Survey, inspection and utility crews need to lift instruments and supplies to places that a vehicle can't reach. They work in pairs from a van, often far from power, and one of them has to carry the aircraft out and set it up. They need a heavy-duty, battery-electric utility quadcopter that folds for transport, hovers long enough to finish a job, and takes different payloads on one standard mount. The pilot needs a forward camera that tilts from level to straight down, and satellite positioning.

The crews already own the battery packs: 14 cells, 55.3 V, 54 Ah, 10.9 kg, 186 x 216 x 140 mm. Each has a handle on one 186 x 140 face, 124 wide and 16 thick, standing out 46 mm. Packs are changed in the field with the payload in place.

| Need | Target or limit |
|---|---|
| Volume | 150 a year |
| Diagonal between rotor axes | 1,400 mm |
| Take-off mass | 40 kg, of which 15.6 kg payload |
| Payload mount | four M4 threads on a 100 mm square, facing down |
| Room for payload | 300 mm wide, 300 mm high |
| Hover at 40 kg | 25 minutes |
| Full thrust | at least 1.8 times take-off weight |
| Folded, on its feet | within 800 x 800 x 950 mm |
| Folding | one person, at most one hand tool |
| Touchdown | 0.3 m/s without a hard knock |
| Hard landing | 1 m/s; pack and payload stay on |
| Weather | light rain, sun, up to 40 °C |
| Emergency stop | rotors unpowered within 2 s; one broken control wire must not stop them in flight |
| Cost to make, without battery | under €9,000, tooling included |

The designer's answer:

**What 40 kg asks of each rotor**

Hover takes 40 x 9.81 / 4 = 98 N from each rotor. I design each motor, arm and joint for 200 N, which gives about twice the weight. At 700 mm from the centre, that thrust sizes the arms and the centre frame.

**Propellers as large as the square allows**

Neighbouring rotors stand 990 mm apart. Two-blade propellers of 880 mm leave 110 mm between discs. Ideal hover power is inversely proportional to diameter, so 700 mm propellers would need 1.26 times the power and cut 25 minutes to about 20.

I estimate 3.7 N m at 2,900 rpm in hover. That is 1.1 kW at each shaft and about 5.5 kW from the battery. For 0.42 h this takes 2.3 of the pack's 2.99 kWh.

Direct drive avoids a gearbox. The motor is rated at 5 N m and peaks at 8.5; full thrust at 4,100 rpm needs about 7.4. At 0.095 N m per ampere the peak takes 90 A, the controller's limit. Thrust passes from the bell to the shaft's head, then through a screwed retainer into the lower of two 6901 bearings.

The blades are moulded in PA6-GF30. At 1,200 a year, half of each hand, they earn their two moulds. They pivot 40 mm from the rotor axis and fold back along the arm.

**Arms: stiffness against grams**

Each arm is 7075-T6 tube, 40 mm outside with a 1.2 mm wall. At the root clamp, 200 N x 0.54 m = 108 N m; over 1,378 mm³ that is 78 MPa. A 2 mm wall would be stiffer but adds 0.67 kg over four arms, and mass is already short.

A plain tube gives 3EI/L³ = 38 N/mm. With about 1.9 kg at its end it rings near 22 Hz, well under the rotor's 48 Hz in hover. The rotors therefore pass through that frequency on every start.

The inner stub is bonded in two rings of a long 6061 clamp between the frame plates. The plates' mid-planes are 63 mm apart, so 108 N m becomes 1.7 kN in each plate. The plates are 3 mm phenolic laminate. Carbon laminate would be stiffer, but the cost aim decides against it.

**Folding sideways, round the body**

Open, the aircraft covers a square of 1,870 mm over its discs. Detachable arms would leave four loose pieces and power plugs to mate in the field. Arms that fold down would put the thrust and landing moments about the hinge itself, onto a latch. I use vertical pins 275 mm from the centre, one at each side of the tube. Each arm swings 135 degrees, all the same way round, and lies beside the next arm's root.

The joint sees 200 N x 0.425 m = 85 N m, before the arm's weight relieves it. A 1:10 tapered lock pin draws two lands together. With 2.6 kN at the lock and 1.8 kN at the hinge, the lands stay shut to 4.4 kN x 21.5 mm = 95 N m. An eccentric bronze bush sets the wedge on each arm and takes up wear.

Disc springs load two friction faces at the hinge: 2 x 2.1 kN x 0.35 x 6.8 mm = 10 N m. A folded arm held sideways asks about 8. After 0.3 mm of wear the hinge holds only 7.5, so the linings need a wear limit before release. A clip through the lock pin's tip goes in only when the pin is seated.

**Controllers out on the arms**

A controller under the canopy would be near the other heat sources and need three long phase leads per arm. On the arm, in the propeller's wash, it needs two supply leads and a signal cable. Its switches press through thermal pads on a finned 6061 lid, and silicone seals the case.

**Pack and payload hang from the legs' pads**

A pack on top would mean lifting the canopy at every change. Below, it slides into a box from the rear, past the payload, and four captive hand screws close the door.

The box hangs on four 12 mm rods from milled 7075 pads. These pads also take the arm clamps' bolts and the legs, so the load doesn't cross the bottom plate. At an estimated 16 g, about 28 kg of pack, box and payload pulls with 4.4 kN. The rear pair of rods takes 60% of that, 1.3 kN each, or 105 MPa in the 4 mm neck of an M5 stud. Roof and floor are 4 mm 6061; the panels are 2 mm phenolic in grooved posts.

The payload face is 364 mm above the ground. The legs lean out 20 degrees and leave 385 mm between them at that height, and more below.

**Skids that act as springs**

Dampers would add mass and upkeep. Instead the skids' ends overhang the legs and flex on rubber feet, at about 67 N/mm each. At 43.6 kg and 0.3 m/s they sink 3.8 mm with the rotors still carrying the weight, and 5.7 mm with the rotors already stopped. Feet 36 mm across would hold the tees only 5.3 mm off the ground, and they would touch. Feet of 40 mm hold them at 7.3 mm, for about 16 g more each. A 1 m/s drop uses that up and strikes the tees.

**What the cost aim does to the other pieces**

Canopy and lower shell are formed from 2 mm ASA, which stands sunlight. Each needs one raised tool, where injection would need a pair of large steel moulds for 150 parts a year. Small covers, tees and battery rails are printed in PA12. Clamps and hinge sockets start as extruded 6061 sections, so little is milled away. Only blades, lamp housings and rubber feet get moulds.

**Leads, camera and stopping**

Hover draws 5,500 / 55.3 = 100 A through a 250 A anti-spark plug. Full thrust draws about 340 A, over the pack's 250 A fuse; how long that holds has to be worked out. Each arm has its own fuse and an XT90 plug under a hatch. Its leads run inside the tube, with two loose turns each side of the fold so that they draw out instead of stretching.

The camera hangs ahead of the box on four soft mounts, with a bought gimbal motor. The satellite receiver and compass stand on a mast, about 185 mm above the main leads.

Two run lines reach every controller. Either keeps the gate supplies on, and they drop 0.5 to 1.4 s after both open. One broken run line therefore stops nothing, but the model shows no second throttle wire: each controller needs one before release.

**Building and servicing it**

Ladders, motors, controllers and arms are built separately. Shell, power board and pads go on the bottom plate; the arms drop in from above and are plugged in, and the top plate closes the frame. Ladders, box, canopy, mast and propellers follow. A ladder comes off by two bolts, a controller by two screws from below.

**Check against the brief**

- Volume, 150 a year: the processes suit it.
- Rotor diagonal: met, 1,400 mm.
- Take-off mass with full payload: missed. I estimate 28 kg empty against a budget of 24.4, so 40 kg allows 12 kg of payload, and 15.6 kg makes 43.6 kg. Before release, the 17.1 kg that isn't battery must lose 3.6 kg; weighing motors, box and legs piece by piece has to show where, and lighter materials may strain the cost.
- Payload mount: met, four M4 threads on a 100 mm square, facing down. Room: met, 364 mm high and 385 wide at the narrowest.
- Pack: fits at its nominal size, with 0.5 mm at each side and 1 mm above; the crews' packs must be measured. It changes with the payload in place.
- Hover: 25 minutes estimated at 40 kg, 22 to 23 at 43.6 kg; to be tested.
- Thrust: 2.0 times the weight at 40 kg and 1.86 at 43.6 kg by estimate; to be tested.
- Folded size: met, about 699 x 661 x 837 mm.
- Folding: met, with one 5 mm key. Folded blades need a slip-on holder, so four must go with each aircraft as loose kit.
- Keeping the lock pins and clips: missed. They come right out and can be lost. Before release, a short lanyard must tie each pin and clip to its arm, clear of the propeller; the pin's needs a swivel, because the pin is screwed in and out. Anchors and lengths have to be worked out: the pin must rise 59 mm to come out, yet no slack may reach the blades, which pass about 80 mm above its head, or catch the arm that folds in beside it.
- Camera tilt: met, 5 degrees above level to 5 past straight down.
- Satellite positioning: receiver fitted; to be tested.
- Carrying by one person: not shown. At 28 kg the pack must go separately; the other 17.1 kg needs a carrying trial.
- Touchdown: to be tested. By calculation a level one takes 3.8 of 7.3 mm while the rotors carry the weight. With the rotors already stopped it takes 5.7 mm, which leaves 1.6 mm.
- Hard landing: to be tested. The box floor's corners may take a slight set: their stress has to be worked out, and the plate thickened if it yields.
- Rain and heat: to be tested.
- Stop: 1.4 s at most by design; to be tested. One broken wire: missed until the throttle has its second.
- Cost: not costed yet; due before release. Formed shells, printed covers, extruded sections and phenolic plates serve it.

The arms' low bending frequency is the other weak spot. A ring test on the first aircraft must confirm it, and the shake on run-up has to be worked out.

The model doesn't yet have the changes due before release: it still has the excess mass, and it lacks the lanyards and their swivels, the blade holders and the second throttle wires.

design.py (build123d, millimetres) builds the pieces and their assembly, and ends with product, the parts list, where each made piece names the folder of its shop programs. Its other words: bodies: what moves as one, the first standing still; joins: how the copies of a body hold; joints: a tree, each at 0 in the pose drawn; stops: copies that meet at the end of a range; cables: drawn only; order: each copy with the way it comes from, and how far; show: about six seconds of the product at work; carries: the load of its use; yearly: how many are made in a year; spec: the ratings, loads, sizes and flows of such a product; drives: what moves each axis; tools: tool points with their payload; balances: it walks, flies, swims or balances. Part 1 of 4:

FILE: design.py
"""Heavy utility quadcopter: four folding arms, 1,400 mm wheelbase, 40 kg at take-off. The nose points to -y."""

import functools
import math

from build123d import *


ON = (Align.CENTER, Align.CENTER, Align.MIN)
UNDER = (Align.CENTER, Align.CENTER, Align.MAX)
SIDES = (1, -1)
PITCH = {3: 0.5, 4: 0.7, 5: 0.8, 6: 1.0, 8: 0.75, 10: 1.0}  # M8 and M10 are fine threads
CLEAR = {3: 3.4, 4: 4.5, 5: 5.5, 6: 6.6}


def corners(x, y, about=(0, 0)):
    return [(about[0] + i * x, about[1] + j * y) for i in SIDES for j in SIDES]


def polar(radius, degrees):
    return radius * math.cos(math.radians(degrees)), radius * math.sin(math.radians(degrees))


def turned(point, degrees):
    return tuple(Vector(*point).rotate(Axis.Z, degrees))[:2]


# Skeleton. An arm's sizes run along x from the aircraft's centre, with z = 0 on the tube's axis.
ARM_Z, ROTOR_R = 615, 700
ARM_ANGLES = (45, 135, 225, 315)
SPIN = (1, -1, 1, -1)
TUBE_D, TUBE_BORE = 40, 37.6
PINNED_TO = 18  # dowels and set screws pass right through the tube's wall, to this radius

# Centre frame: two plates with a long root clamp for each arm between them, on class 12.9 bolts at 3 N m
PLATE_T, CLAMP_H, CLAMP_T, CLAMP_RING, CLAMP_POST, CLAMP_WEB = 3, 30, 10, 24, 9, 2
DOWEL_D, DOWEL_L = 4, 6  # one dowel clocks each arm in its clamp's inner ring, and one each motor on its arm
CLAMP_AT, BOLT_Y = (92, 154.5), 25.5
CLAMP_FROM, CLAMP_TO, CLAMP_W = CLAMP_AT[0] - CLAMP_T / 2, CLAMP_AT[1] + CLAMP_T / 2, 2 * BOLT_Y + CLAMP_POST
BOTTOM_Z, TOP_Z = ARM_Z - CLAMP_H - PLATE_T, ARM_Z + CLAMP_H
BOTTOM_INSET, TOP_INSET, GASKET_W, GASKET_T = 14, 6.4, 3.7, 4
HATCH_D = 144  # the power board comes out through the top plate
ROOT_BOLTS = [(x, s * BOLT_Y) for x in CLAMP_AT for s in SIDES]
FRAME_BOLTS = [turned(p, a) for a in ARM_ANGLES for p in ROOT_BOLTS]
STANDOFFS = [(110, 0), (-110, 0), *corners(22, 172)]
PILLAR_X, PILLAR_Y, PILLAR_D = 55, 168, 12
PILLARS = corners(PILLAR_X, PILLAR_Y)

# Electrics in the body
POWER_BOARD, POWER_BOARD_T, POWER_POST_H, POWER_HOLES, BOARD_HOLE_D = 96, 2, 25, corners(41, 41), 3.2
POWER_Z = BOTTOM_Z + PLATE_T + POWER_POST_H
POWER_POSTS = [turned(p, 45) for p in POWER_HOLES]
ARM_SOCKET_X, TERMINALS, REGULATOR_PLUG_X = 54, [(12, 42), (-12, 42)], 42
TERMINAL_W, TERMINAL_H, TERMINAL_CHEEK, LUG_D = 13, 10, 4, 10  # the lugs stand 10 over the board and 14 apart, between cheeks
TERMINAL_PINS, TERMINAL_HOLE_D = [(2.54 * i, 2.54 * j) for i in range(-2, 3) for j in range(-2, 3) if 2 in (abs(i), abs(j))], 1.45
OUTLET_PIN = (ARM_SOCKET_X - 24.6, 5.45)
OUTLET_HOLES = [turned((OUTLET_PIN[0], s * OUTLET_PIN[1]), 90 * k) for k in range(4) for s in SIDES]
MAIN_PLUG, MAIN_PLUG_SIZE, MAIN_NOSE, MAIN_CATCH = (0, 125), (46, 22), 10, 0.8
MAIN_SCREWS = [(s * 30, MAIN_PLUG[1]) for s in SIDES]
BUTTON, AERIALS = (0, 152), [(s * 55, 140) for s in SIDES]
DAMPER_H, TRAY, TRAY_T, TRAY_DAMPERS = 12, (72, 174), 2, corners(28, 79)
TRAY_Z = TOP_Z + PLATE_T + DAMPER_H
RADIO, REGULATORS, SENSOR = (0, -118), [(s * 88, 0) for s in SIDES], (TERMINALS[0][0], 90)
CAMERA_SUPPLY, CAMERA_SUPPLY_PLUG, REGULATOR, REGULATOR_SCREW = (-8, -152), (-51, -7), (26, 50, 14), 18
UNIT_SCREWS = [point for s in SIDES for point in ((RADIO[0] + s * 22, RADIO[1]), *[(x, s * REGULATOR_SCREW) for x, _ in REGULATORS], (CAMERA_SUPPLY[0] + s * REGULATOR_SCREW, CAMERA_SUPPLY[1]))]
SENSOR_EAR, SENSOR_EYE, EAR_T, PRESS_NUT_D, LUG_T = 15, 19, 3, 4.2, 1.5
SENSOR_POSTS = [(SENSOR[0] + s * SENSOR_EAR, SENSOR[1]) for s in SIDES]
CAMERA_LEAD, MAST_LEAD, PLATE_GROMMET_D, TIE_MOUNT = (37, -154), (15, 105), 9, (35, -180)

# Canopy and lower shell: the outline at the nose lip, waisted between the arms
PLAN = [(75, -196), (161, -86), (136, 0), (161, 86), (75, 196)]
SHELL_WALL, DRAFT = 2, 3
LIP_Z, DECK_Z, RIM_R = 614, 662, 12
RIM = [(-192, LIP_Z), (-158, 645), (-120, 645), (-88, 636), (88, 636), (120, 645), (158, 645), (186, 636)]
# y; x and z of the shoulder; x and z of the crease; z of the crown
SPINE = [(-205, 116, 652, 66, 662, 663), (-135, 116, 678, 68, 689, 691), (-65, 115, 692, 68, 705, 707), (5, 113, 699, 66, 712, 714),
         (70, 106, 696, 62, 708, 710), (135, 90, 680, 56, 689, 690), (205, 72, 655, 48, 661, 662)]
SPINE_LEAN = 0.45
SLIT_D, SLIT_H = 63, 3  # two slits in the nose lip, and one over each front arm
SLITS = [(s * x, y, z, s * way) for x, y, z, way in ((44, -217, 630, 0), (157, -121, 653.5, 52)) for s in SIDES]  # the arc's centre, and the way it faces from the nose
TUB_Z, TUB_RIM_Z, TUB_INSET, TUB_NOTCH = BOTTOM_Z - SHELL_WALL, TOP_Z - 1, 4.6, 42
TUB_CREASE, TUB_STEP = (616, 621), 1  # under a band along its rim the lower shell steps in
CLEAT_Z, CLEAT_H = 650, 8

# Fold: the hinge pin on one side of the tube, the lock pin on the other
# The joint faces meet on two lands, at the top and at the bottom, midway between the pins. At the proof moment of 165 N m one land presses, and each pin carries 3.8 kN.
HINGE_R, PIN_Y, PIN_D, KNUCKLE_R = 275, 35, 8, 9
LAND_W, LAND_RELIEF = 12, 0.5
FOLD, FOLD_ALONE = 135, 120  # the arms wrap round the body, so each goes fully home once the next has swung aside
EAR_TOP, EAR_BOTTOM, TONGUE, BUSH_D, BUSH_L, LEAD_IN = 19, -32, 10, 10, 8, 0.5
# The hinge pin is an ISO 7379 whose shoulder is tight on a steel nut. Disc springs under its head press a sleeve through the upper ear, on two keyed washers
# and the tongue's two linings, so no friction reaches the pin: 2.1 kN at a friction of 0.35 and a radius of 6.8 give 10 N m, and 0.3 of wear takes a quarter of it
LINING_T, KEY_WASHER_T, KEY_AT, KEY_TAIL, KEY_D, KEY_L = 1, 1.5, 10.5, (13, 10), 3, 8
FORK_FLOOR = -TONGUE - LINING_T - KEY_WASHER_T
FORK_ROOF = 0.5 - FORK_FLOOR
SHOULDER_L, PIN_THREAD, PIN_THREAD_L, EAR_NUT = 50, 6, 11, (9, 2)  # each pin has a steel thread in its lower ear: shank and flange
HINGE_SLEEVE_D, HINGE_SLEEVE_L, DISC_D, DISC_PAIRS = 12, 7, 16, 4
PIN_HEAD_Z = EAR_BOTTOM + EAR_NUT[0] + SHOULDER_L
DISCS_Z = HINGE_SLEEVE_L - FORK_FLOOR
ROOT_RING, ARM_RING, HINGE_BORE, HINGE_MOUTH, HINGE_RECESS, SOCKET_SWING = 24, 25.5, 34, 2, 27, 55
ROOT_SOCKET_D, ROOT_SOCKET_L, ARM_SOCKET_D, ARM_SOCKET_L = 46, 92, 50, 90
SOCKET_BORE, SOCKET_FLOOR, SOCKET_SCREW = 40.2, 13, 26  # bond line 0.1
RELIEF_WALL, RELIEF_FROM, RELIEF_TO = 1.5, 31, 76  # each socket holds its tube on two lands
HEEL_R, HEEL_AT = 3, 10
HEEL_ANGLE = 180 + FOLD - math.degrees(math.asin((PIN_Y - ROOT_RING - HEEL_R) / HEEL_AT))
# The lock pin is a 1:10 taper between two journals, greased, and runs in bronze throughout. The tongue's bush lies outboard by the draw, so the taper wedges the lands together.
# That bush is eccentric: 40 degrees either way move it 0.19. It is set on each arm, and again after wear, so that the pin takes 3 N m just before its shoulder seats, and a set screw keeps it.
# That is 2.6 kN on the lock and 1.8 kN on the hinge, which keep the lands shut to 95 N m; full thrust asks 82. The pilot's shoulder is then tightened on the steel nut to 6 N m
LOCK_D, LOCK_PILOT_D, LOCK_PLAY, LOCK_DRAW, LOCK_BUSH_D, LOCK_ECCENTRIC = 10, 7, 0.03, 0.15, 13, 0.3
LOCK_FLANGE_D, LOCK_FLANGE_T, LOCK_FLATS, LOCK_SCREW_L = 16, 2, 14, 8
EAR_BUSH_D, EAR_BUSH_FLANGE, PILOT_BUSH_D = 12, (16, 1), 9
LOCK_HEAD_GAP, LOCK_NECK_D, LOCK_NECK_L, LOCK_NECK_R = 1, 4.6, 2, 0.5  # the head stays clear of the upper ear, so the thread can't draw the fork shut
LOCK_HEAD_D, LOCK_HEAD_H, LOCK_HEAD_Z, LOCK_KEY, LOCK_KEY_DEPTH, LOCK_TURNS = 14, 5, EAR_TOP + EAR_BUSH_FLANGE[1] + LOCK_HEAD_GAP, 5, 3.5, 52
# A spring clip through the pin's tip keeps it in. Its hole clears the nut only when the shoulder is seated, so a clip in place shows a locked arm
LOCK_TIP_D, LOCK_TIP_L, CLIP_WIRE, CLIP_HOLE_D, CLIP_PULL = 4.5, 4.5, 1.2, 1.3, 12
NUT_FACE_Z = EAR_BOTTOM - EAR_NUT[1]
CLIP_Z = NUT_FACE_Z - 0.9
GRIP_L = 6  # a split grip in the root socket's mouth holds the leads
STUB_GROMMET = (38, 34)  # outside and bore of the sleeve grommet in the stub's inner end
STUB_FROM, STUB_TO = 84, HINGE_R - SOCKET_FLOOR
TUBE_FROM, TUBE_TO = HINGE_R + SOCKET_FLOOR, 756

# Speed controller, about its middle
ESC_R, ESC_L, ESC_W, ESC_CORNER, ESC_WALL = 562, 136, 48, 5, 2
ESC_SKIRT_Z, ESC_FLOOR_Z, ESC_ROOM_Z, ESC_LID_Z, ESC_TOP_Z, ESC_SADDLE = 7, 19.5, 22, 42, 52, 7
ESC_BEVEL, FIN_PITCH, FIN_GAP, FIN_DEPTH, FIN_FROM = 7, 5.5, 3, 6, 2
CAP_PANEL, CAP_PANEL_DEPTH = (34, 22), 0.5
CAP_X, CAP_SIZE, CAP_WINDOW = -27.5, (52, 32, 10), (48, 27.6)  # eight cans, 14.3 high, stand under the cap with 4 free over their vents
LID_SCREWS, LID_SCREW_Z, LID_BORE, CASE_THREAD, LID_THREAD = corners(62.5, 18.5), 45, 6.5, 8, 5
ESC_BOARD, ESC_BOARD_T, ESC_BOARD_HOLES = (114, 42), 1.6, [(x, s * 17) for x in (-53, -11, 52) for s in SIDES]
BRIDGES_X, SWITCH_Y, SUPPLY_PADS, WIRE_HOLE_D, PLUGS = (5, 23, 41), 11.5, [(-53, s * 3.2) for s in SIDES], 3, (-43.5, 16.6)
LID_RELIEF, HEAT_PAD = 2, (48, 13, 2.4)
CASE_BOSSES, BOSS_D, BOSS_THREAD, BOSS_TOP_Z = (-26, 14), 9, 9, 33.5  # two blind bosses take screws that come up through the tube
SPACER_D, CASE_SPACER_L, CASE_HEAD_HOLE_D, RIVET_NUT_D = 7, 36, 8, 6  # the screws' heads sink into the tube's lower wall, in holes to DIN 974
DIMPLE_D, DIMPLE_DEPTH, DIMPLES = 5, 2, [(x, s, z) for x, s in corners(60, 1) for z in (14, 30)]  # x, side and z on the case's long walls
LEAD_HOLE_X, LEAD_HOLE_D, LEAD_SLOT = -51, 16, (28, 13)  # the slot in the tube passes the arm's XT90 plug
SEAL_L, SEAL_Z, SEAL_LIP_D, LEDGE_X, LEDGE_Z = 4, 23, 14, -41, 24  # the split seal goes in from below, against a lip in a ledge of the floor
SUPPLY_D, SIGNAL_D, LAMP_LEAD_D, SIGNAL_HOLE, LAMP_LEAD_HOLE = 4.5, 3, 2, (-47, -2), (-47, 2.6)
PLUG_LEADS, GRIP_LEADS = [(-s * 5.4, 2) for s in SIDES] + [(0, 10)], [(-11.5, s * 2.75) for s in SIDES] + [(-7, 0)]  # y and z of plus, minus and signal, in the stub's mouth and in the grip
PHASE_Y, PHASE_Z, PHASE_SOCKET_D, PHASE_SOCKET_L = (9.5, 1, -9.5), 31, 6.5, 12  # the uneven pitch keys the plug
# The socket's middle pole is pressed into a reamed hole. The outer two have 0.26 of play, which neutral-curing sealant under the flange fills
PHASE_CLEAR_D = 6.8

# Motor mount, about the rotor's axis
MOUNT_FROM, MOUNT_TO, MOUNT_W, MOUNT_RING, MOUNT_GAP = -60, 36, 62, 10, 1
SADDLE_Z, SADDLE_T, CRADLE_Z, CRADLE_WAIST, CRADLE_WALL, CRADLE_SCREW_Z = 27, 6, -30, 48, 1.5, -15
MOUNT_SCREWS = [(x, s * BOLT_Y) for x in (MOUNT_FROM + MOUNT_RING / 2, MOUNT_TO - MOUNT_RING / 2) for s in SIDES]
SADDLE_DOWEL_X = MOUNT_TO - MOUNT_RING / 2
MOTOR_SCREWS, PILOT_D = [polar(25, a) for a in ARM_ANGLES], 30  # four M4 on a 50 mm circle

# Outrunner: 96 x 20 stator, 36 slots, 40 poles, two 6901 bearings
MOTOR_D, BASE_TOP_Z, BASE_FLOOR_Z, BASE_WALL = 104, 44.5, 35, 2.5
RING_Z, RING_TOP_Z, RING_BORE, BELL_Z, SEAT_Z, SEAT_D = 45, 81, 101, 88, 93, 58
STATOR_D, STATOR_Z, STATOR_H, STATOR_BORE, SLOTS, POLES, MAGNET_T = 96, 52, 20, 30, 36, 40, 2
SHAFT_D, SHAFT_THREAD, BEARING_D, BEARING_H, BEARING_Z = 12, 12, 24, 6, (SADDLE_Z, 72)
TOWER_Z, BELL_INSIDE_Z, BELL_BORE, SPIGOT_D = BEARING_Z[1] + BEARING_H, 85.5, 14, 18
VENTS, VENT_R, SPOKE_W = 6, (31, 48.5), 7
LEAD_NOTCH_W, LEAD_NOTCH_Z = 26, 33  # the inboard vent's sharp lip is cut back over the phase leads
GROOVE_Z, GROOVE_H, GROOVE_D, OUTLET_R, OUTLET_ARC, OUTLET_CUTTER = 82, 2.5, 101, 57.5, 32, 20  # the bell throws its cooling air out through the groove
BELL_HOLES, BELL_HOLE_D = [(0, s * 38) for s in SIDES], 6
EDGE_BREAK = 0.3  # on the turned edges of base, flux ring and bell, and round the arm tube's slot

# Folding propeller, 34.7 x 10 inches, about the rotor's axis with the blades along x
PIVOT_X, HUB_W, HUB_T, HUB_GAP, HUB_SCREWS, POST_D = 40, 32, 5, 12, corners(22, 11), 8
ROOT_R, ROOT_T, ROOT_WEB, BLADE_BUSH_D, BLADE_FOLD, HUB_END_R = 15.5, 10, 5.2, 10, 90, 14
BLADE_WASHER_T = 0.8  # the bush stands between the plates like a post, and leaves the root and its two washers 0.4 of end play
ROOT_PLAY = HUB_GAP - ROOT_T - 2 * BLADE_WASHER_T
BLADE_Z = SEAT_Z + HUB_T + HUB_GAP / 2
PIVOT_D, PIVOT_L, PIVOT_THREAD_L = 8, 20, 6  # the plain shoulder bears in both plates: 9 N m bends it to 180 MPa
BLADE_NUT = (2 * HUB_T + HUB_GAP - PIVOT_L, 4)  # the shoulder tightens on its shank, in the lower plate
DRAG_RING = (17, 3.5)  # an O-ring in the root's upper groove, squeezed by a fifth, takes up the play and gives the pivot its drag
# Blades are paired within 0.2 g and each propeller is balanced on its hub; each bell is balanced with its magnets.
# It lifts 99 N at 2,900 rpm on 3.7 N m, and 199 N at 4,100 rpm on 7.4 N m; each blade then pulls 3.3 kN on its pivot.
# x from the pivot; y of the leading and the trailing edge; thickness; pitch angle; height; land at the edges; camber
BLADE = [(4, 12, -12, 6, 0, 0, 2.8, 0), (11, 13.9, -13.9, 6, 0, 0, 2.8, 0), (24, 16, -16, 6, 3, 0, 2.4, 0.2), (45, 27, -27, 5.8, 10, 0, 1.6, 1.4),
         (70, 36, -39, 5.5, 14, 0.5, 1.2, 3), (95, 36, -40, 5.3, 15, 1, 1.2, 3.5), (140, 32, -36, 4.8, 13, 2, 1.2, 3.2), (200, 27, -30, 4.3, 10, 3.5, 1.1, 2.7),
         (270, 21, -23, 3.5, 7.8, 5, 1, 2.1), (345, 15, -17, 2.6, 6.3, 6.5, 1, 1.5), (383, 11, -15, 2.1, 5.8, 7.5, 1, 1.1), (400, 2, -13, 1.5, 5.5, 8, 1, 0.6)]
# shares of the chord, the thickness and the camber
AIRFOIL = [(0, 0, 0), (0.04, 0.42, 0.19), (0.14, 0.8, 0.58), (0.32, 1, 0.96), (0.55, 0.87, 0.94), (0.78, 0.52, 0.6), (1, 0, 0)]

# Tip lamp
LAMP_FROM, LAMP_L, LAMP_D, LAMP_COLLAR, LAMP_WALL = ROTOR_R + MOUNT_TO, 39, 52, (56, 54, 20), 2.2
LAMP_WALL_X, LAMP_SCREW_X, LAMP_SPACER_D, LENS_D = 30, 10, 6, 15
LAMP_BACK, LAMP_PLUG = 2, (4, 5, 6)  # its lead plugs into its back

# Landing gear: two ladders of 7075 tube, without welds
# The feet grip, so the legs are struts and the skids' ends are the springs, 67 N/mm each. The tees stand 7.3 off the ground: enough for a touchdown at 0.57 m/s under lift, at 4.6 g.
# A drop at 1 m/s on hard ground lands the tees, at up to 16 g with the full payload; legs, hangers and roof are sized for that.
SKID_X, SKID_Z, SKID_L, LEG_Y, LEG_LEAN = 329.27, 20, 560, 75, 20
LEG_D, LEG_WALL, SKID_WALL, RUNG_D, RUNG_WALL, RUNGS_Z = 22, 1.5, 1.2, 18, 1, (178, 400)
SLEEVE_D, SLEEVE_BORE, SLEEVE_L, TEE_D, TEE_L, TEE_LIFT, LEG_FROM = 27, 22.2, 56, 28, 48, 1.4, 13
RUNG_END, RUNG_INSERT_L, RUNG_SPACER_D, RUNG_SPACER_L = 7.5, 10, 6, 20  # a screw clamps the leg's inner wall on the rung's insert, through a spacer
LEG_BLOCK_W, LEG_SOCKET_D, LEG_SOCKET_BORE = 28, 27, 22.1
LEG_SEAT, LEG_BOLT, LEG_SHOULDER, LEG_MOUTH = -5, 9, 17, 32  # down the leg from the pad's underside
FOOT_L, FOOT_END = 60, 8
PAD_T, PAD_TO, PAD_LOBE_R = 10, 161, 7.5
PAD_Z = BOTTOM_Z - PAD_T


def up_the_leg(z):
    return (z - SKID_Z) / math.cos(math.radians(LEG_LEAN))


LEG_TOP = turned((SKID_X - (PAD_Z - SKID_Z) * math.tan(math.radians(LEG_LEAN)), LEG_Y), -45)
HANGER_X, HANGER_IN, HANGER_L, HANGER_D = 98, 13, 40, 12  # each hanger stands right beside a post of the box: at 16 g the roof bears 125 MPa

# Battery box
BOX_X, BOX_FRONT, BOX_REAR, BOX_H, BOX_PLATE_T, PANEL_T = 105, -142, 82, 150, 4, 2
BOX_Y = (BOX_FRONT + BOX_REAR) / 2
ROOF_Z = PAD_Z - HANGER_L - BOX_PLATE_T
FLOOR_Z = ROOF_Z - BOX_H - BOX_PLATE_T
BOX_POST_D, POST_THREAD, GROOVE_W, GROOVE_AT, DOOR_FLAT = 18, 12, 2.2, 5.5, 8
BOX_POSTS = [(s * BOX_X, y) for y in (BOX_FRONT, BOX_REAR) for s in SIDES]
HANGERS = [(s * HANGER_X, y) for y in (BOX_FRONT + HANGER_IN, BOX_REAR - HANGER_IN) for s in SIDES]
PAD_HANGERS = [turned((x, abs(y)), -ARM_ANGLES[0]) for x, y in HANGERS[::2]]  # a pad has both threads, and so fits the front and the rear
LOUVRE_W, LOUVRE_PITCH, LOUVRE_ANGLE = 7, 17, 40
BLOCK_X, BLOCK, BLOCK_SCREW_X, BLOCK_SCREW_Z, BLOCK_THREAD = 67, (30, 10, 20), 9, 14, 8
BLOCK_Y = BOX_FRONT + PANEL_T / 2 + BLOCK[1] / 2
PLATE_LIP = 3  # roof and floor stand so far past the middle of the panels
DOOR_SCREWS_Z, DOOR_THREAD, DOOR_NOTCH, FERRULE_D, FERRULE_H = (35, 115), 8, (44, 38), 6.4, 8
BATTERY, BATTERY_Y, HANDLE = (186, 216, 140), -23, (124, 46, 16)  # the pack's handle stands out through the door
# The pack slides in between two rails and two guides, with 0.5 at each side and 1 above, up to the panel blocks
RAIL_T, RAIL_W, RAIL_H, RAIL_WALL, RAIL_RAMP, RAIL_X, RAIL_SCREW_X = 4.5, 10.5, 12, 2.5, 16, BATTERY[0] / 2 + 0.5, 4
RAIL_L, GUIDE_L, RAIL_SCREW_IN = 204, 110, 26
BATTERY_PAD, BATTERY_PAD_X = (20, 110, 7), 80  # two foam strips on the door, squeezed to 5, hold it there
PAYLOAD_HOLES, PAYLOAD_BOSS_D, PAYLOAD_BOSS_H, PAYLOAD_THREAD = corners(50, 50), 7.1, 10, 8  # payload face: four blind M4 bosses on a 100 mm square

# Camera on its tongue
TONGUE_W, TONGUE_FROM, TONGUE_TO, TONGUE_POST_H = 86, -272, -96, 18
TONGUE_Z = ROOF_Z + BOX_PLATE_T + TONGUE_POST_H
TONGUE_POSTS = [(s * 30, y) for y in (-138, -104) for s in SIDES]
CAMERA_Y, CAMERA_Z, CAMERA_D, BARREL_D, WINDOW_D = -232, 467, 58, 49, 42
CAMERA_BACK, CAMERA_FRONT, BARREL_FRONT = 27, -26, -62
CAMERA_DAMPERS = corners(28, 27, (0, CAMERA_Y))
CAMERA_SCREWS, GIMBAL_WALL, GROMMET_HOLE_D = [(12, s * 23) for s in SIDES], 6.5, 5.5
GIMBAL_X, GIMBAL_L, GIMBAL_D, GIMBAL_SCREWS = 30, 16, 35, corners(7, 7)
BRACKET_T, BRACKET_R, BRACKET_W, BRACKET_LEG_W, BRACKET_FROM = 2.5, 3, 86, 40, -42
BRACKET_Z = TONGUE_Z - DAMPER_H
TILT, STOP_R, STOP_LUG, STOP_TAB = (-5, 95), (20.5, 25.5), (170, 190), 15  # a lug on the pod runs between two tabs of the bracket

# Satellite antenna, behind and to the left of the crown
MAST, MAST_D, MAST_WALL, MAST_FROM, MAST_TO = (45, 105), 10, 1, 715, 809
MAST_FOOT_D, MAST_HOLE_D, MAST_FOOT_TOP, MAST_SCREW_Z = 16, 19, 740, 730
MAST_SKIN_Z, MAST_SKIN_WAY = 700.5, (0.04, 0.31, 1)  # the canopy's skin where the foot passes it
MAST_LIP_D, MAST_LIP_T = 15.7, 0.6  # only this lip of the grommet touches the foot
PUCK_D, PUCK_Z, PUCK_H, PUCK_NECK_Z, PUCK_NECK_D = 106, 822, 30, 795, 14
PUCK_PANEL_D, PUCK_PANEL_DEPTH = 46, 0.6
PUCK_SCREWS = [polar(40, a) for a in (90, 210, 330)]


def profile(points, plane=Plane.XZ):
    """A closed outline of straight lines; on the XZ plane the points are radius and height."""
    with BuildSketch(plane) as sketch:
        Polygon(*points, align=None)
    return sketch.sketch


def tapped(size, depth):
    """A blind thread with its core hole three pitches deeper, at the present locations."""
    Hole(size / 2, depth)
    Hole((size - PITCH[size]) / 2, depth + 3 * PITCH[size])


def facing(origin, way):
    return Plane(origin=origin, z_dir=way)


# ---------------------------------------------------------------- shells

def plan(inset, radius=10):
    with BuildSketch() as sketch:
        Polygon(*PLAN, *[(-x, y) for x, y in PLAN[::-1]], align=None)
        if inset:
            offset(amount=-inset, kind=Kind.INTERSECTION)
        fillet(sketch.vertices(), radius)
    return sketch.sketch


def leaning(height):
    return height * math.tan(math.radians(DRAFT))


def skirt(inset, low, high):
    return [Plane.XY.offset(z) * plan(inset + leaning(z - LIP_Z), 10 - inset).face() for z in (low, high)]


def spine_section(row, inset):
    y, shoulder, shoulder_z, crease, crease_z, crown = row
    low = 630
    half = [(crease, crease_z - inset), (shoulder - 0.7 * inset, shoulder_z - inset), (shoulder - 1.15 * inset + SPINE_LEAN * (shoulder_z - low), low)]
    with BuildSketch() as sketch:
        with BuildLine():
            Polyline(*half)
            Polyline(*[(-x, z) for x, z in half])
            ThreePointArc(half[0], (0, crown - inset), (-crease, crease_z - inset))
            Line(half[2], (-half[2][0], low))
        make_face()
        for (x, _), radius in zip(half, (16, 14)):
            fillet(sketch.vertices().filter_by(lambda v: abs(abs(v.X) - x) < 0.01), radius - inset)
    return Plane.XZ.offset(-y) * sketch.sketch.face()


@functools.cache
def canopy_form(inset):
    """The canopy as a solid, so far inside its skin: a spine with a crowned top and two facets, on a deck over the arm roots."""
    with BuildPart() as spine:
        loft([spine_section(row, inset) for row in SPINE])
        loft(skirt(inset, LIP_Z, 730), ruled=True, mode=Mode.INTERSECT)
        walls = {e for f in spine.faces() if 0 < f.normal_at().Z < 0.1 for e in f.edges()}
        fillet([e for f in spine.faces() if f.normal_at().Z > 0.2 for e in f.edges() if e in walls], 3.5 - inset)
    with BuildPart() as form:
        loft(skirt(inset, LIP_Z - 10, DECK_Z - inset), ruled=True)
        fillet(form.edges().group_by(Axis.Z)[-1], 3.5 - inset)
        add(spine.part)
    return form.part


def rim_trim():
    """What is trimmed from the skirt, seen from the side."""
    with BuildSketch(Plane.YZ) as sketch:
        Polygon((-250, 540), (250, 540), (250, RIM[-1][1]), *RIM[::-1], (-250, LIP_Z), align=None)
        fillet(sketch.vertices().filter_by(lambda v: abs(v.X) < 190), RIM_R)
    return sketch.sketch


def make_canopy():
    with BuildPart() as part:
        add(canopy_form(0))
        add(canopy_form(SHELL_WALL), mode=Mode.SUBTRACT)
        extrude(rim_trim(), 200, both=True, mode=Mode.SUBTRACT)
        with Locations(*[slit[:3] for slit in SLITS]):
            Cylinder(SLIT_D / 2, SLIT_H, mode=Mode.SUBTRACT)
        with Locations((*MAST, DECK_Z)):
            Cylinder(MAST_HOLE_D / 2, 70, align=ON, mode=Mode.SUBTRACT)
    return part.part


@functools.cache
def tub_form(inset, top):
    with BuildPart() as form:
        levels = zip((TUB_Z + inset, *TUB_CREASE, top), (TUB_STEP, TUB_STEP, 0, 0))
        loft([Plane.XY.offset(z) * plan(TUB_INSET + inset + step + leaning(TUB_RIM_Z - z), 12 - inset).face() for z, step in levels], ruled=True)
        fillet(form.edges().group_by(Axis.Z)[0], 5 - inset)
    return form.part


def pad_outline(margin=0):
    """The leg pad, seen from above on the first arm."""
    start, side = CLAMP_AT[0] - 6, BOLT_Y + 6
    with BuildSketch() as sketch:
        with Locations(((start + PAD_TO) / 2, 0)):
            RectangleRounded(PAD_TO - start, 2 * side, 6)
        for centre, radius in ((LEG_TOP, 14.5), (PAD_HANGERS[0], PAD_LOBE_R)):
            with Locations(centre):
                Circle(radius)
        fillet([v for v in sketch.vertices() if abs(math.dist((v.X, v.Y), LEG_TOP) - 14.5) < 0.01 and v.Y > LEG_TOP[1]], 7)
        fillet([v for v in sketch.vertices() if abs(math.dist((v.X, v.Y), PAD_HANGERS[0]) - PAD_LOBE_R) < 0.01 and v.X < PAD_TO + 0.01], 7)
        if margin:
            offset(amount=margin)
    return sketch.sketch


def tub_windows():
    with BuildSketch() as sketch:
        for angle, spin in zip(ARM_ANGLES, SPIN):
            window = pad_outline(0.7)
            add(window if spin > 0 else window.mirror(Plane.XZ), rotation=angle)
        with Locations(MAIN_PLUG):
            RectangleRounded(74, 31, 6)
        with Locations(BUTTON):
            Circle(9)
    return sketch.sketch


TUB_HOLES = [(STANDOFFS, CLEAR[3]), (POWER_POSTS + SENSOR_POSTS, CLEAR[3]), (PILLARS, CLEAR[4]), (AERIALS, CLEAR[6]), ([CAMERA_LEAD], PLATE_GROMMET_D)]


def make_lower_shell():
    with BuildPart() as part:
        add(tub_form(0, TUB_RIM_Z))
        add(tub_form(SHELL_WALL, TUB_RIM_Z + 10), mode=Mode.SUBTRACT)
        extrude(Plane.XY.offset(TUB_Z - 1) * tub_windows(), 5, dir=(0, 0, 1), mode=Mode.SUBTRACT)
        for points, d in TUB_HOLES:
            with Locations(*[(*p, TUB_Z) for p in points]):
                Hole(d / 2, 4)
        for angle in ARM_ANGLES:
            with BuildSketch(Plane(origin=(*polar(160, angle), ARM_Z), x_dir=(0, 0, 1), z_dir=(*polar(1, angle), 0))):
                Circle(TUB_NOTCH / 2)
                Rectangle(40, TUB_NOTCH, align=(Align.MIN, Align.CENTER))
            extrude(amount=30, mode=Mode.SUBTRACT)
    return part.part


def make_canopy_cleat():
    # bonded inside the nose and the tail; its two pillars stand on the bottom plate
    wall = [PLAN[-1][1] - SHELL_WALL - 0.1 - leaning(z - LIP_Z) for z in (CLEAT_Z, CLEAT_Z + CLEAT_H)]
    back, foot = PILLAR_Y - PILLAR_D / 2 - 1, BOTTOM_Z + PLATE_T
    with BuildPart() as part:
        extrude(profile([(back, CLEAT_Z), (wall[0], CLEAT_Z), (wall[1], CLEAT_Z + CLEAT_H), (back, CLEAT_Z + CLEAT_H)], Plane.YZ), PILLAR_X + 7, both=True)
        with Locations((0, back, CLEAT_Z)):
            Box(2 * PILLAR_X - 20, 46, 3 * CLEAT_H, mode=Mode.SUBTRACT)
        with Locations(*[(s * PILLAR_X, PILLAR_Y, foot) for s in SIDES]):
            Cylinder(PILLAR_D / 2, CLEAT_Z - foot, align=ON)
            Hole(2.5, 10)
    return part.part


def gasket_outline():
    with BuildSketch() as sketch:
        add(plan(TOP_INSET - GASKET_W, 7 + GASKET_W))
        add(plan(TOP_INSET, 7), mode=Mode.SUBTRACT)
    return sketch.sketch


def make_canopy_gasket():
    # foam round the top plate's edge, which the canopy's skirt squeezes by 28%
    return flat_piece(gasket_outline(), GASKET_T)


# ---------------------------------------------------------------- centre frame

BOTTOM_HOLES = [(FRAME_BOLTS, CLEAR[4]), *TUB_HOLES, (MAIN_SCREWS, CLEAR[3]), ([BUTTON], 8.2)]
TOP_HOLES = [(FRAME_BOLTS, CLEAR[4]), (STANDOFFS + TRAY_DAMPERS, CLEAR[3]), (UNIT_SCREWS, PRESS_NUT_D), ([MAST], 10.2), ([CAMERA_LEAD, MAST_LEAD], PLATE_GROMMET_D)]


def bottom_outline():
    with BuildSketch() as sketch:
        add(plan(BOTTOM_INSET))
        with Locations(MAIN_PLUG):
            RectangleRounded(MAIN_PLUG_SIZE[0] + 0.6, MAIN_PLUG_SIZE[1] + 0.6, 4, mode=Mode.SUBTRACT)
        with Locations((0, -118)):
            RectangleRounded(56, 76, 14, mode=Mode.SUBTRACT)
        Circle(42, mode=Mode.SUBTRACT)
    return sketch.sketch


def top_outline():
    with BuildSketch() as sketch:
        add(plan(TOP_INSET, 7))
        with Locations(*PILLARS):
            Circle(PILLAR_D / 2 + 1, mode=Mode.SUBTRACT)
        Circle(HATCH_D / 2, mode=Mode.SUBTRACT)
        with Locations((0, 143)):
            RectangleRounded(72, 30, 12, mode=Mode.SUBTRACT)
    return sketch.sketch


def flat_piece(outline, thickness, holes=()):
    with BuildPart() as part:
        extrude(outline, thickness, dir=(0, 0, 1))
        for points, d in holes:
            with Locations(*points):
                Hole(d / 2)
    return part.part


def make_bottom_plate():
    return flat_piece(bottom_outline(), PLATE_T, BOTTOM_HOLES)


def make_top_plate():
    return flat_piece(top_outline(), PLATE_T, TOP_HOLES)


def tray_outline():
    with BuildSketch() as sketch:
        RectangleRounded(*TRAY, 8)
        RectangleRounded(20, 60, 8, mode=Mode.SUBTRACT)
    return sketch.sketch


def make_avionics_tray():
    return flat_piece(tray_outline(), TRAY_T, [(TRAY_DAMPERS, CLEAR[3])])


def clamp_section(bore):
    """The extruded section: a ring between two posts that reach from plate to plate."""
    with BuildSketch() as sketch:
        Circle(CLAMP_RING)
        with Locations(*[(s * BOLT_Y, 0) for s in SIDES]):
            Rectangle(CLAMP_POST, 2 * CLAMP_H)
        fillet([v for v in sketch.vertices() if 1 < abs(v.Y) < CLAMP_RING], 3)
        Circle(bore / 2, mode=Mode.SUBTRACT)
    return sketch.sketch


def clamp_window():
    """It leaves a ring at each end, and a web at each side."""
    with BuildSketch() as sketch:
        with Locations((sum(CLAMP_AT) / 2, 0)):
            RectangleRounded(CLAMP_TO - CLAMP_FROM - 2 * CLAMP_T, CLAMP_W - 2 * CLAMP_WEB, 6.5)
    return sketch.sketch


def make_root_clamp():
    with BuildPart() as part:
        extrude(Plane.YZ.offset(CLAMP_FROM) * clamp_section(SOCKET_BORE), CLAMP_TO - CLAMP_FROM, dir=(1, 0, 0))
        with Locations(facing((CLAMP_TO, 0, 0), (1, 0, 0))):
            led_in(SOCKET_BORE, CLAMP_T)
        extrude(clamp_window(), CLAMP_H, both=True, mode=Mode.SUBTRACT)
        with Locations(*ROOT_BOLTS):
            Hole(CLEAR[4] / 2)
        with Locations((CLAMP_AT[0], 0, 0)):
            Cylinder(DOWEL_D / 2, CLAMP_H, align=UNDER, mode=Mode.SUBTRACT)
    return part.part


def make_power_board():
    with BuildSketch() as sketch:
        Rectangle(POWER_BOARD, POWER_BOARD)
    screws, pins = ([turned((x + u, y + v), -ARM_ANGLES[0]) for x, y in TERMINALS for u, v in points] for points in ([(0, 0)], TERMINAL_PINS))
    return flat_piece(sketch.sketch, POWER_BOARD_T, [(POWER_HOLES, BOARD_HOLE_D), (OUTLET_HOLES, 3.8), (screws, CLEAR[5]), (pins, TERMINAL_HOLE_D)])


# ---------------------------------------------------------------- arms and folds

STUB_HOLES = [(HINGE_R - SOCKET_SCREW, -1, 3.1), (CLAMP_AT[0], -1, DOWEL_D + 0.05)]  # x, top or bottom, diameter
ARM_HOLES = [(HINGE_R + SOCKET_SCREW, -1, 3.1), (ROTOR_R + SADDLE_DOWEL_X, 1, DOWEL_D + 0.05), (LAMP_FROM + LAMP_SCREW_X, -1, RIVET_NUT_D),
             *[(ESC_R + x, side, d) for x in CASE_BOSSES for side, d in ((1, CLEAR[4]), (-1, CASE_HEAD_HOLE_D))]]


def drilled_tube(d, bore, start, end, holes):
    with BuildPart() as part:
        with BuildSketch(Plane.YZ.offset(start)):
            Circle(d / 2)
            Circle(bore / 2, mode=Mode.SUBTRACT)
        extrude(amount=end - start)
        for x, side, size in holes:
            with Locations((x, 0, side * d / 2)):
                Hole(size / 2, d / 3)
    return part.part


def make_root_stub():
    return drilled_tube(TUBE_D, TUBE_BORE, STUB_FROM, STUB_TO, STUB_HOLES)


def lead_slot():
    with BuildSketch() as sketch:
        with Locations((ESC_R + LEAD_HOLE_X, 0)):
            SlotOverall(*LEAD_SLOT)
    return sketch.sketch


def make_arm_tube():
    with BuildPart() as part:
        add(drilled_tube(TUBE_D, TUBE_BORE, TUBE_FROM, TUBE_TO, ARM_HOLES))
        extrude(lead_slot(), TUBE_D, mode=Mode.SUBTRACT)
    return part.part


def root_socket_section():
    """The extruded section: a ring with a fork on each side."""
    with BuildSketch() as sketch:
        Circle(ROOT_RING)
        with Locations((0, (EAR_TOP + EAR_BOTTOM) / 2)):
            RectangleRounded(2 * (PIN_Y + KNUCKLE_R + 0.5), EAR_TOP - EAR_BOTTOM, 0.5)
        with Locations(*[(s * (ROOT_RING + 15), (FORK_FLOOR + FORK_ROOF) / 2) for s in SIDES]):
            RectangleRounded(30, FORK_ROOF - FORK_FLOOR, 0.5, mode=Mode.SUBTRACT)
        with Locations((0, EAR_BOTTOM)):
            RectangleRounded(44, 12, 4, mode=Mode.SUBTRACT)
        Circle(HINGE_BORE / 2, mode=Mode.SUBTRACT)
    return sketch.sketch


def arm_socket_section():
    """The extruded section: a ring with a tongue on each side."""
    with BuildSketch() as sketch:
        Circle(ARM_RING)
        Rectangle(2 * (PIN_Y + HEEL_AT + HEEL_R + 0.5), 2 * TONGUE)
        Circle(HINGE_BORE / 2, mode=Mode.SUBTRACT)
    return sketch.sketch


def knuckle_plan(way, heel=False):
    """A socket from above: it lies toward way * x, and its two knuckles reach over the joint face. The heel is the folded stop."""
    with BuildSketch() as sketch:
        with Locations((way * 50, 0)):
            Rectangle(100, 2 * (PIN_Y + KNUCKLE_R))
        with Locations(*[(0, s * PIN_Y) for s in SIDES]):
            Circle(KNUCKLE_R)
        fillet([v for v in sketch.vertices() if abs(v.X) < 0.01 and abs(v.Y) < PIN_Y], 6.2)
        if heel:
            x, y = polar(HEEL_AT, HEEL_ANGLE)
            front = HEEL_ANGLE - math.degrees(math.acos((KNUCKLE_R - HEEL_R) / HEEL_AT))
            with Locations((0, -PIN_Y)):
                Polygon((0, 0), polar(KNUCKLE_R, front), Vector(x, y) + polar(HEEL_R, front), Vector(x, y) + polar(HEEL_R, -80), (29, -KNUCKLE_R), align=None)
                with Locations((x, y)):
                    Circle(HEEL_R)
    return sketch.sketch


def socket_outside(d, length, lug):
    """Radius and distance from the joint face: the barrel, and the cone that runs up the lugs."""
    return [(d / 2 - 1.5, length), (d / 2, length - 1.5), (d / 2, lug + 6), (SOCKET_SWING, lug)]


def socket_bore(length):
    return [(SOCKET_BORE / 2 + 0.5, length), (SOCKET_BORE / 2, length - 0.5), (SOCKET_BORE / 2, SOCKET_FLOOR), (HINGE_BORE / 2, SOCKET_FLOOR)]


ROOT_LUG, ARM_LUG, KNUCKLE_STOCK = 12, 14, 10
JOINT_FACE = [(HINGE_RECESS, -KNUCKLE_STOCK), (HINGE_RECESS, 0), (HINGE_BORE / 2 + HINGE_MOUTH, 0), (HINGE_BORE / 2, HINGE_MOUTH)]  # the leads' sleeve runs over its chamfer


def hinge_socket(section, way, d, length, lug, heel):
    along = lambda points: profile([(way * x, r) for r, x in points], Plane.XY)
    with BuildPart() as part:
        extrude(Plane.YZ.offset(-way * KNUCKLE_STOCK) * section, length + KNUCKLE_STOCK, dir=(way, 0, 0))
        extrude(knuckle_plan(way, heel), SOCKET_SWING, both=True, mode=Mode.INTERSECT)
        revolve(along([*socket_outside(d, length, lug), (SOCKET_SWING, length + 1), (d / 2 - 1.5, length + 1)]), Axis.X, mode=Mode.SUBTRACT)
        revolve(along([(0, length), *socket_bore(length)[:-1], (0, SOCKET_FLOOR)]), Axis.X, mode=Mode.SUBTRACT)
        revolve(along([*JOINT_FACE, (0, HINGE_MOUTH), (0, -KNUCKLE_STOCK)]), Axis.X, mode=Mode.SUBTRACT)
        with Locations(facing((way * RELIEF_FROM, 0, 0), (way, 0, 0))):
            Cylinder(d / 2 - RELIEF_WALL, RELIEF_TO - RELIEF_FROM, align=ON, mode=Mode.SUBTRACT)
        with Locations((way * SOCKET_SCREW, 0, -d / 2)):  # M3 for the screw that pins the bonded tube
            Hole(1.5, 8)
    return part.part


def led_in(d, depth):
    """A hole with a lead-in chamfer, at the present locations."""
    CounterSinkHole(d / 2, d / 2 + LEAD_IN, depth, 90)


EAR_HOLES = [((0, -PIN_Y), HINGE_SLEEVE_D), ((0, PIN_Y), EAR_BUSH_D)]
KEY, PILOT_SEAT_Z = (-KEY_AT, -PIN_Y), FORK_FLOOR - BUSH_L - 1


def make_root_socket():
    with BuildPart() as part:
        add(hinge_socket(root_socket_section(), -1, ROOT_SOCKET_D, ROOT_SOCKET_L, ROOT_LUG, False))
        for point, d in EAR_HOLES:
            with Locations((*point, EAR_TOP)):
                led_in(d, EAR_TOP)
            with Locations(facing((*point, EAR_BOTTOM), (0, 0, -1))):
                led_in(PIN_D, -EAR_BOTTOM)
        with Locations((0, PIN_Y, PILOT_SEAT_Z)):
            Cylinder(PILOT_BUSH_D / 2, -PILOT_SEAT_Z, align=ON, mode=Mode.SUBTRACT)
        with Locations(KEY):
            Hole(KEY_D / 2)
    return part.part


LOCK_SEAT = (LOCK_DRAW, PIN_Y - LOCK_ECCENTRIC)
TONGUE_HOLES = [((0, -PIN_Y), BUSH_D), (LOCK_SEAT, LOCK_BUSH_D)]


def face_relief():
    """The joint face beside its two lands."""
    with BuildSketch() as sketch:
        Circle(HINGE_RECESS - 0.2)
        Rectangle(LAND_W, 3 * HINGE_RECESS, mode=Mode.SUBTRACT)
        fillet([v for v in sketch.vertices() if abs(v.Y) > 1], 3.2)
    return sketch.sketch


def make_arm_socket():
    with BuildPart() as part:
        add(hinge_socket(arm_socket_section(), 1, ARM_SOCKET_D, ARM_SOCKET_L, ARM_LUG, True))
        extrude(Plane.YZ * face_relief(), LAND_RELIEF, dir=(1, 0, 0), mode=Mode.SUBTRACT)
        for point, d in TONGUE_HOLES:
            with Locations(*[facing((*point, s * TONGUE), (0, 0, s)) for s in SIDES]):
                led_in(d, TONGUE)
        with Locations(facing((*LOCK_SEAT, 0), (1, 0, 0))):  # M4 for the screw that keeps the lock bush as set
            Cylinder(2, 2 * ARM_LUG, align=ON, mode=Mode.SUBTRACT)
    return part.part


def key_washer_outline():
    """Its forked tail takes a dowel in the ear."""
    length, width = KEY_TAIL
    with BuildSketch() as sketch:
        Circle(KNUCKLE_R)
        Rectangle(length, width, align=(Align.MAX, Align.CENTER))
        with Locations((-KEY_AT - length / 2, 0)):
            SlotCenterToCenter(length, KEY_D + 0.2, mode=Mode.SUBTRACT)
        Circle(PIN_D / 2 + 0.15, mode=Mode.SUBTRACT)
    return sketch.sketch


def make_keyed_washer():
    return flat_piece(key_washer_outline(), KEY_WASHER_T)

HINGE_SLEEVE = [(HINGE_SLEEVE_D / 2 - 0.32, 0), (HINGE_SLEEVE_D / 2 - 0.02, 0.3), (HINGE_SLEEVE_D / 2 - 0.02, HINGE_SLEEVE_L)]
HINGE_SLEEVE_BORE = [(PIN_D / 2 + 0.01, HINGE_SLEEVE_L), (PIN_D / 2 + 0.01, 0)]


def make_hinge_sleeve():
    return round_piece(HINGE_SLEEVE, HINGE_SLEEVE_BORE)


# The lock pin and its bush, as they stand in the joint. The pilot passes the bush with 0.5 to spare, so the thread catches before the taper bears.
PILOT_R, COLLAR_R, LOCK_SHOULDER_Z, LOCK_TIP_Z = (LOCK_PILOT_D - LOCK_PLAY) / 2, (LOCK_D - LOCK_PLAY) / 2, EAR_BOTTOM + EAR_NUT[0], NUT_FACE_Z - LOCK_TIP_L
TAPER_R, LOCK_THREAD_Z = COLLAR_R - TONGUE / 10, LOCK_SHOULDER_Z - LOCK_NECK_L
LOCK_SHANK = [(PILOT_R, LOCK_SHOULDER_Z + 0.1), (PILOT_R, -TONGUE - 1.5), (TAPER_R, -TONGUE), (COLLAR_R, TONGUE), (COLLAR_R, LOCK_HEAD_Z)]
LOCK_PIN = [(LOCK_TIP_D / 2 - 0.4, LOCK_TIP_Z), (LOCK_TIP_D / 2, LOCK_TIP_Z + 0.4), (LOCK_TIP_D / 2, NUT_FACE_Z), (PIN_THREAD / 2, NUT_FACE_Z + 0.75), (PIN_THREAD / 2, LOCK_SHOULDER_Z),
            (PILOT_R - 0.1, LOCK_SHOULDER_Z), *LOCK_SHANK, (LOCK_HEAD_D / 2 - 0.3, LOCK_HEAD_Z),
            (LOCK_HEAD_D / 2, LOCK_HEAD_Z + 0.3), (LOCK_HEAD_D / 2, LOCK_HEAD_Z + LOCK_HEAD_H - 1), (LOCK_HEAD_D / 2 - 1, LOCK_HEAD_Z + LOCK_HEAD_H)]
LOCK_BUSH_TOP = TONGUE + LOCK_FLANGE_T
LOCK_BUSH = [(LOCK_BUSH_D / 2 - 0.3, -TONGUE), (LOCK_BUSH_D / 2 - 0.015, 0.5 - TONGUE), (LOCK_BUSH_D / 2 - 0.015, TONGUE), (LOCK_FLANGE_D / 2, TONGUE), (LOCK_FLANGE_D / 2, LOCK_BUSH_TOP)]
LOCK_BUSH_BORE = [(r + LOCK_DRAW, z) for r, z in ((COLLAR_R + LEAD_IN, LOCK_BUSH_TOP), (COLLAR_R, TONGUE), (TAPER_R, -TONGUE))]


def round_piece(outside, bore=None):
    """A turned piece from its outside, drawn upward, and its bore, drawn downward."""
    with BuildPart() as part:
        revolve(profile([*outside, *(bore or [(0, outside[-1][1]), (0, outside[0][1])])]), Axis.Z)
    return part.part


def make_lock_pin():
    with BuildPart() as part:
        add(round_piece(LOCK_PIN))
        with BuildSketch(Plane.XZ), Locations((LOCK_NECK_D / 2, LOCK_THREAD_Z)):  # the thread's relief
            RectangleRounded(PIN_THREAD, LOCK_NECK_L, LOCK_NECK_R, align=Align.MIN)
        revolve(axis=Axis.Z, mode=Mode.SUBTRACT)
        with Locations(facing((0, 0, CLIP_Z), (0, 1, 0))):
            Hole(CLIP_HOLE_D / 2)
        with BuildSketch(Plane.XY.offset(LOCK_HEAD_Z + LOCK_HEAD_H)):
            RegularPolygon(LOCK_KEY / 2, 6, major_radius=False)
        extrude(amount=-LOCK_KEY_DEPTH, mode=Mode.SUBTRACT)
        with Locations((0, 0, LOCK_HEAD_Z + LOCK_HEAD_H)):
            Hole(LOCK_KEY / 2, LOCK_KEY_DEPTH + 1)
    return part.part


def make_lock_bush():
    """About its seat; the flats take a spanner while the arm is folded."""
    with BuildPart() as part:
        add(round_piece(LOCK_BUSH))
        with Locations((0, LOCK_ECCENTRIC)):
            add(round_piece(LOCK_BUSH_BORE[::-1]), mode=Mode.SUBTRACT)
        with Locations(*[(s * LOCK_FLATS, 0, TONGUE) for s in SIDES]):
            Box(LOCK_FLATS, LOCK_FLANGE_D, LOCK_FLANGE_T, align=ON, mode=Mode.SUBTRACT)
    return part.part


# ---------------------------------------------------------------- speed controller

def esc_outline():
    with BuildSketch() as sketch:
        RectangleRounded(ESC_L, ESC_W, ESC_CORNER)
    return sketch.sketch


def esc_room():
    with BuildSketch() as sketch:
        Rectangle(ESC_L - 2 * ESC_WALL, ESC_W - 2 * ESC_WALL)
        with Locations(*corners(ESC_L / 2, ESC_W / 2)):
            RectangleRounded(20, 20, 4.5, mode=Mode.SUBTRACT)
        fillet([v for v in sketch.vertices() if abs(v.X) > ESC_L / 2 - ESC_WALL - 0.01 or abs(v.Y) > ESC_W / 2 - ESC_WALL - 0.01], 3.2)
    return sketch.sketch


def esc_well():
    """The room outboard of the seal's ledge."""
    with BuildSketch() as sketch:
        add(esc_room())
        with Locations((LEDGE_X, 0)):
            Rectangle(ESC_L, ESC_W, align=(Align.MAX, Align.CENTER), mode=Mode.SUBTRACT)
        fillet(sketch.vertices().group_by(Axis.X)[0], 3.2)
    return sketch.sketch


def esc_relief():
    with BuildSketch() as sketch:
        RectangleRounded(ESC_L - 2 * ESC_SADDLE, ESC_W - 2 * ESC_WALL, 6.5)
    return sketch.sketch


def make_controller_case():
    with BuildPart() as part:
        extrude(Plane.XY.offset(ESC_SKIRT_Z) * esc_outline(), ESC_LID_Z - ESC_SKIRT_Z)
        extrude(Plane.XY.offset(LEDGE_Z) * esc_room(), ESC_LID_Z, mode=Mode.SUBTRACT)
        extrude(Plane.XY.offset(ESC_ROOM_Z) * esc_well(), LEDGE_Z - ESC_ROOM_Z, mode=Mode.SUBTRACT)
        with Locations(*[(x, 0, ESC_ROOM_Z) for x in CASE_BOSSES]):
            Cylinder(BOSS_D / 2, BOSS_TOP_Z - ESC_ROOM_Z, align=ON)
        extrude(esc_relief(), ESC_FLOOR_Z, mode=Mode.SUBTRACT)
        Cylinder(TUBE_D / 2, 2 * ESC_L, rotation=(0, 90, 0), mode=Mode.SUBTRACT)
        with Locations(*[(x, 0, TUBE_D / 2) for x in CASE_BOSSES]):
            tapped(4, BOSS_THREAD)
        with Locations(facing((LEAD_HOLE_X, 0, ESC_FLOOR_Z), (0, 0, -1))):
            CounterBoreHole(SEAL_LIP_D / 2, LEAD_HOLE_D / 2, SEAL_Z - ESC_FLOOR_Z, LEDGE_Z - ESC_FLOOR_Z)
        with Locations(*[(*p, ESC_LID_Z) for p in LID_SCREWS]):
            tapped(3, CASE_THREAD)
        for y, d in zip(PHASE_Y, (PHASE_CLEAR_D, PHASE_SOCKET_D, PHASE_CLEAR_D)):
            with Locations(facing((ESC_L / 2, y, PHASE_Z), (1, 0, 0))):
                Hole(d / 2, 3)
        point = DIMPLE_D / 2 / math.tan(math.radians(59))
        with Locations(*[facing((x, side * ESC_W / 2, z), (0, side, 0)) for x, side, z in DIMPLES]):
            add(round_piece([(0, -DIMPLE_DEPTH), (DIMPLE_D / 2, point - DIMPLE_DEPTH), (DIMPLE_D / 2, 1)]), mode=Mode.SUBTRACT)
    return part.part


def lid_relief():
    """Room for the board's solder joints and its thermal pads, round six screw bosses; those at the ends run into the corners."""
    length, width = ESC_BOARD[0] + 2, ESC_BOARD[1] + 1
    with BuildSketch() as sketch:
        Rectangle(length, width)
        for x, y in ESC_BOARD_HOLES:
            beyond = 20 * (abs(x) > length / 4)
            with Locations((x + math.copysign(beyond / 2, x), y * 1.5)):
                RectangleRounded(7 + beyond, 23, 3.4, mode=Mode.SUBTRACT)
        fillet([v for v in sketch.vertices() if abs(v.Y) > width / 2 - 0.01], 3.1)
        fillet([v for v in sketch.vertices() if abs(v.X) > length / 2 - 0.01], 1.5)
    return sketch.sketch


def cap_window(play=0):
    with BuildSketch() as sketch:
        with Locations((CAP_X, 0)):
            RectangleRounded(CAP_WINDOW[0] - play, CAP_WINDOW[1] - play, 4)
    return sketch.sketch


FINS_Y = [k * FIN_PITCH for k in range(-2, 3)]


def make_controller_lid():
    with BuildPart() as part:
        extrude(Plane.XY.offset(ESC_LID_Z) * esc_outline(), ESC_TOP_Z - ESC_LID_Z)
        for plane, half, across in ((Plane.YZ, ESC_W / 2, ESC_L), (Plane.XZ, ESC_L / 2, ESC_W)):
            side = [(half + 1, ESC_LID_Z), (half + 1, ESC_TOP_Z - ESC_BEVEL - 1), (half - ESC_BEVEL - 1, ESC_TOP_Z + 1)]
            extrude(profile([*side, *[(-u, z) for u, z in side[::-1]]], plane), across, both=True, mode=Mode.INTERSECT)
        with BuildSketch(Plane.XY.offset(ESC_TOP_Z)):
            with Locations(*[(FIN_FROM + ESC_L / 2, y) for y in FINS_Y]):
                SlotCenterToCenter(ESC_L, FIN_GAP)
        extrude(amount=-FIN_DEPTH, mode=Mode.SUBTRACT)
        extrude(lid_relief(), ESC_LID_Z + LID_RELIEF, mode=Mode.SUBTRACT)
        extrude(cap_window(), ESC_TOP_Z + 1, mode=Mode.SUBTRACT)
        with Locations(*[(*p, ESC_TOP_Z) for p in LID_SCREWS]):
            CounterBoreHole(CLEAR[3] / 2, LID_BORE / 2, ESC_TOP_Z - LID_SCREW_Z)
        with Locations(*[(*p, ESC_LID_Z) for p in ESC_BOARD_HOLES]):
            tapped(3, LID_THREAD)
    return part.part


def make_capacitor_cap():
    length, width, height = CAP_SIZE
    with BuildPart() as part:
        with BuildSketch():
            with Locations((CAP_X, 0)):
                RectangleRounded(length, width, 3)
        extrude(amount=height)
        chamfer(part.edges().group_by(Axis.Z)[-1], 2)
        with BuildSketch(Plane.XY.offset(height)):
            with Locations((CAP_X, 0)):
                RectangleRounded(*CAP_PANEL, 4)
        extrude(amount=-CAP_PANEL_DEPTH, mode=Mode.SUBTRACT)
        extrude(cap_window(0.4), -3)
        extrude(Plane.XY.offset(-3) * cap_window(3.4), height + 1.5, mode=Mode.SUBTRACT)
    return part.part


def make_controller_board():
    with BuildSketch() as sketch:
        Rectangle(*ESC_BOARD)
    return flat_piece(sketch.sketch, ESC_BOARD_T, [(ESC_BOARD_HOLES, BOARD_HOLE_D), (SUPPLY_PADS + [(x, 0) for x in BRIDGES_X], WIRE_HOLE_D)])


# ---------------------------------------------------------------- motor mount and motor

def mount_outline():
    """A lobe at each clamp ring, and a rib between them."""
    middle, bay = (MOUNT_FROM + MOUNT_TO) / 2, (MOUNT_TO - MOUNT_FROM - 3 * MOUNT_RING) / 2
    with BuildSketch() as sketch:
        with Locations((middle, 0)):
            RectangleRounded(MOUNT_TO - MOUNT_FROM, MOUNT_W, 4)
        with Locations(*corners((bay + MOUNT_RING) / 2, CRADLE_WAIST / 2 + 10, (middle, 0))):
            RectangleRounded(bay, 20, 6.5, mode=Mode.SUBTRACT)
    return sketch.sketch


def mount_relief(width):
    with BuildSketch() as sketch:
        with Locations(((MOUNT_FROM + MOUNT_TO) / 2, 0)):
            RectangleRounded(MOUNT_TO - MOUNT_FROM - 2 * MOUNT_RING, width, 6.5)
    return sketch.sketch


SADDLE_WINDOW, SADDLE_WINDOW_D, SADDLE_THREAD, CRADLE_BORE = (-35, 0), 18, 11, 7.5


def make_motor_saddle():
    with BuildPart() as part:
        extrude(Plane.XY.offset(MOUNT_GAP) * mount_outline(), SADDLE_Z - MOUNT_GAP)
        extrude(mount_relief(MOUNT_W + 16), SADDLE_Z - SADDLE_T, mode=Mode.SUBTRACT)
        Cylinder(TUBE_D / 2, 200, rotation=(0, 90, 0), mode=Mode.SUBTRACT)
        Hole(PILOT_D / 2)
        with Locations(SADDLE_WINDOW):
            Hole(SADDLE_WINDOW_D / 2)
        with Locations(*MOTOR_SCREWS):
            Hole(CLEAR[4] / 2)
        with Locations(*[(*p, MOUNT_GAP) for p in MOUNT_SCREWS]):
            tapped(4, SADDLE_THREAD)
        with Locations((SADDLE_DOWEL_X, 0, SADDLE_Z)):
            Hole(DOWEL_D / 2)
    return part.part


def make_motor_cradle():
    with BuildPart() as part:
        extrude(Plane.XY.offset(CRADLE_Z) * mount_outline(), -MOUNT_GAP - CRADLE_Z)
        extrude(Plane.XY.offset(CRADLE_Z + CRADLE_WALL) * mount_relief(CRADLE_WAIST - 2 * CRADLE_WALL), -CRADLE_Z, mode=Mode.SUBTRACT)
        Cylinder(TUBE_D / 2, 200, rotation=(0, 90, 0), mode=Mode.SUBTRACT)
        with Locations(*[facing((*p, CRADLE_Z), (0, 0, -1)) for p in MOUNT_SCREWS]):
            CounterBoreHole(CLEAR[4] / 2, CRADLE_BORE / 2, CRADLE_SCREW_Z - CRADLE_Z)
    return part.part


BASE_OUTSIDE = [(PILOT_D / 2 - 0.5, SADDLE_Z - 2), (PILOT_D / 2 - 0.03, SADDLE_Z - 1.5), (PILOT_D / 2 - 0.03, SADDLE_Z), (43, SADDLE_Z), (MOTOR_D / 2, BASE_FLOOR_Z - 1),
                (MOTOR_D / 2, BASE_TOP_Z - EDGE_BREAK), (MOTOR_D / 2 - EDGE_BREAK, BASE_TOP_Z), (STATOR_BORE / 2 + 2, BASE_TOP_Z), (STATOR_BORE / 2 + 2, STATOR_Z),
                (STATOR_BORE / 2 - 0.03, STATOR_Z), (STATOR_BORE / 2 - 0.03, TOWER_Z - 0.5), (STATOR_BORE / 2 - 0.5, TOWER_Z)]
SEAT_R = (BEARING_D - 0.01) / 2  # a light press
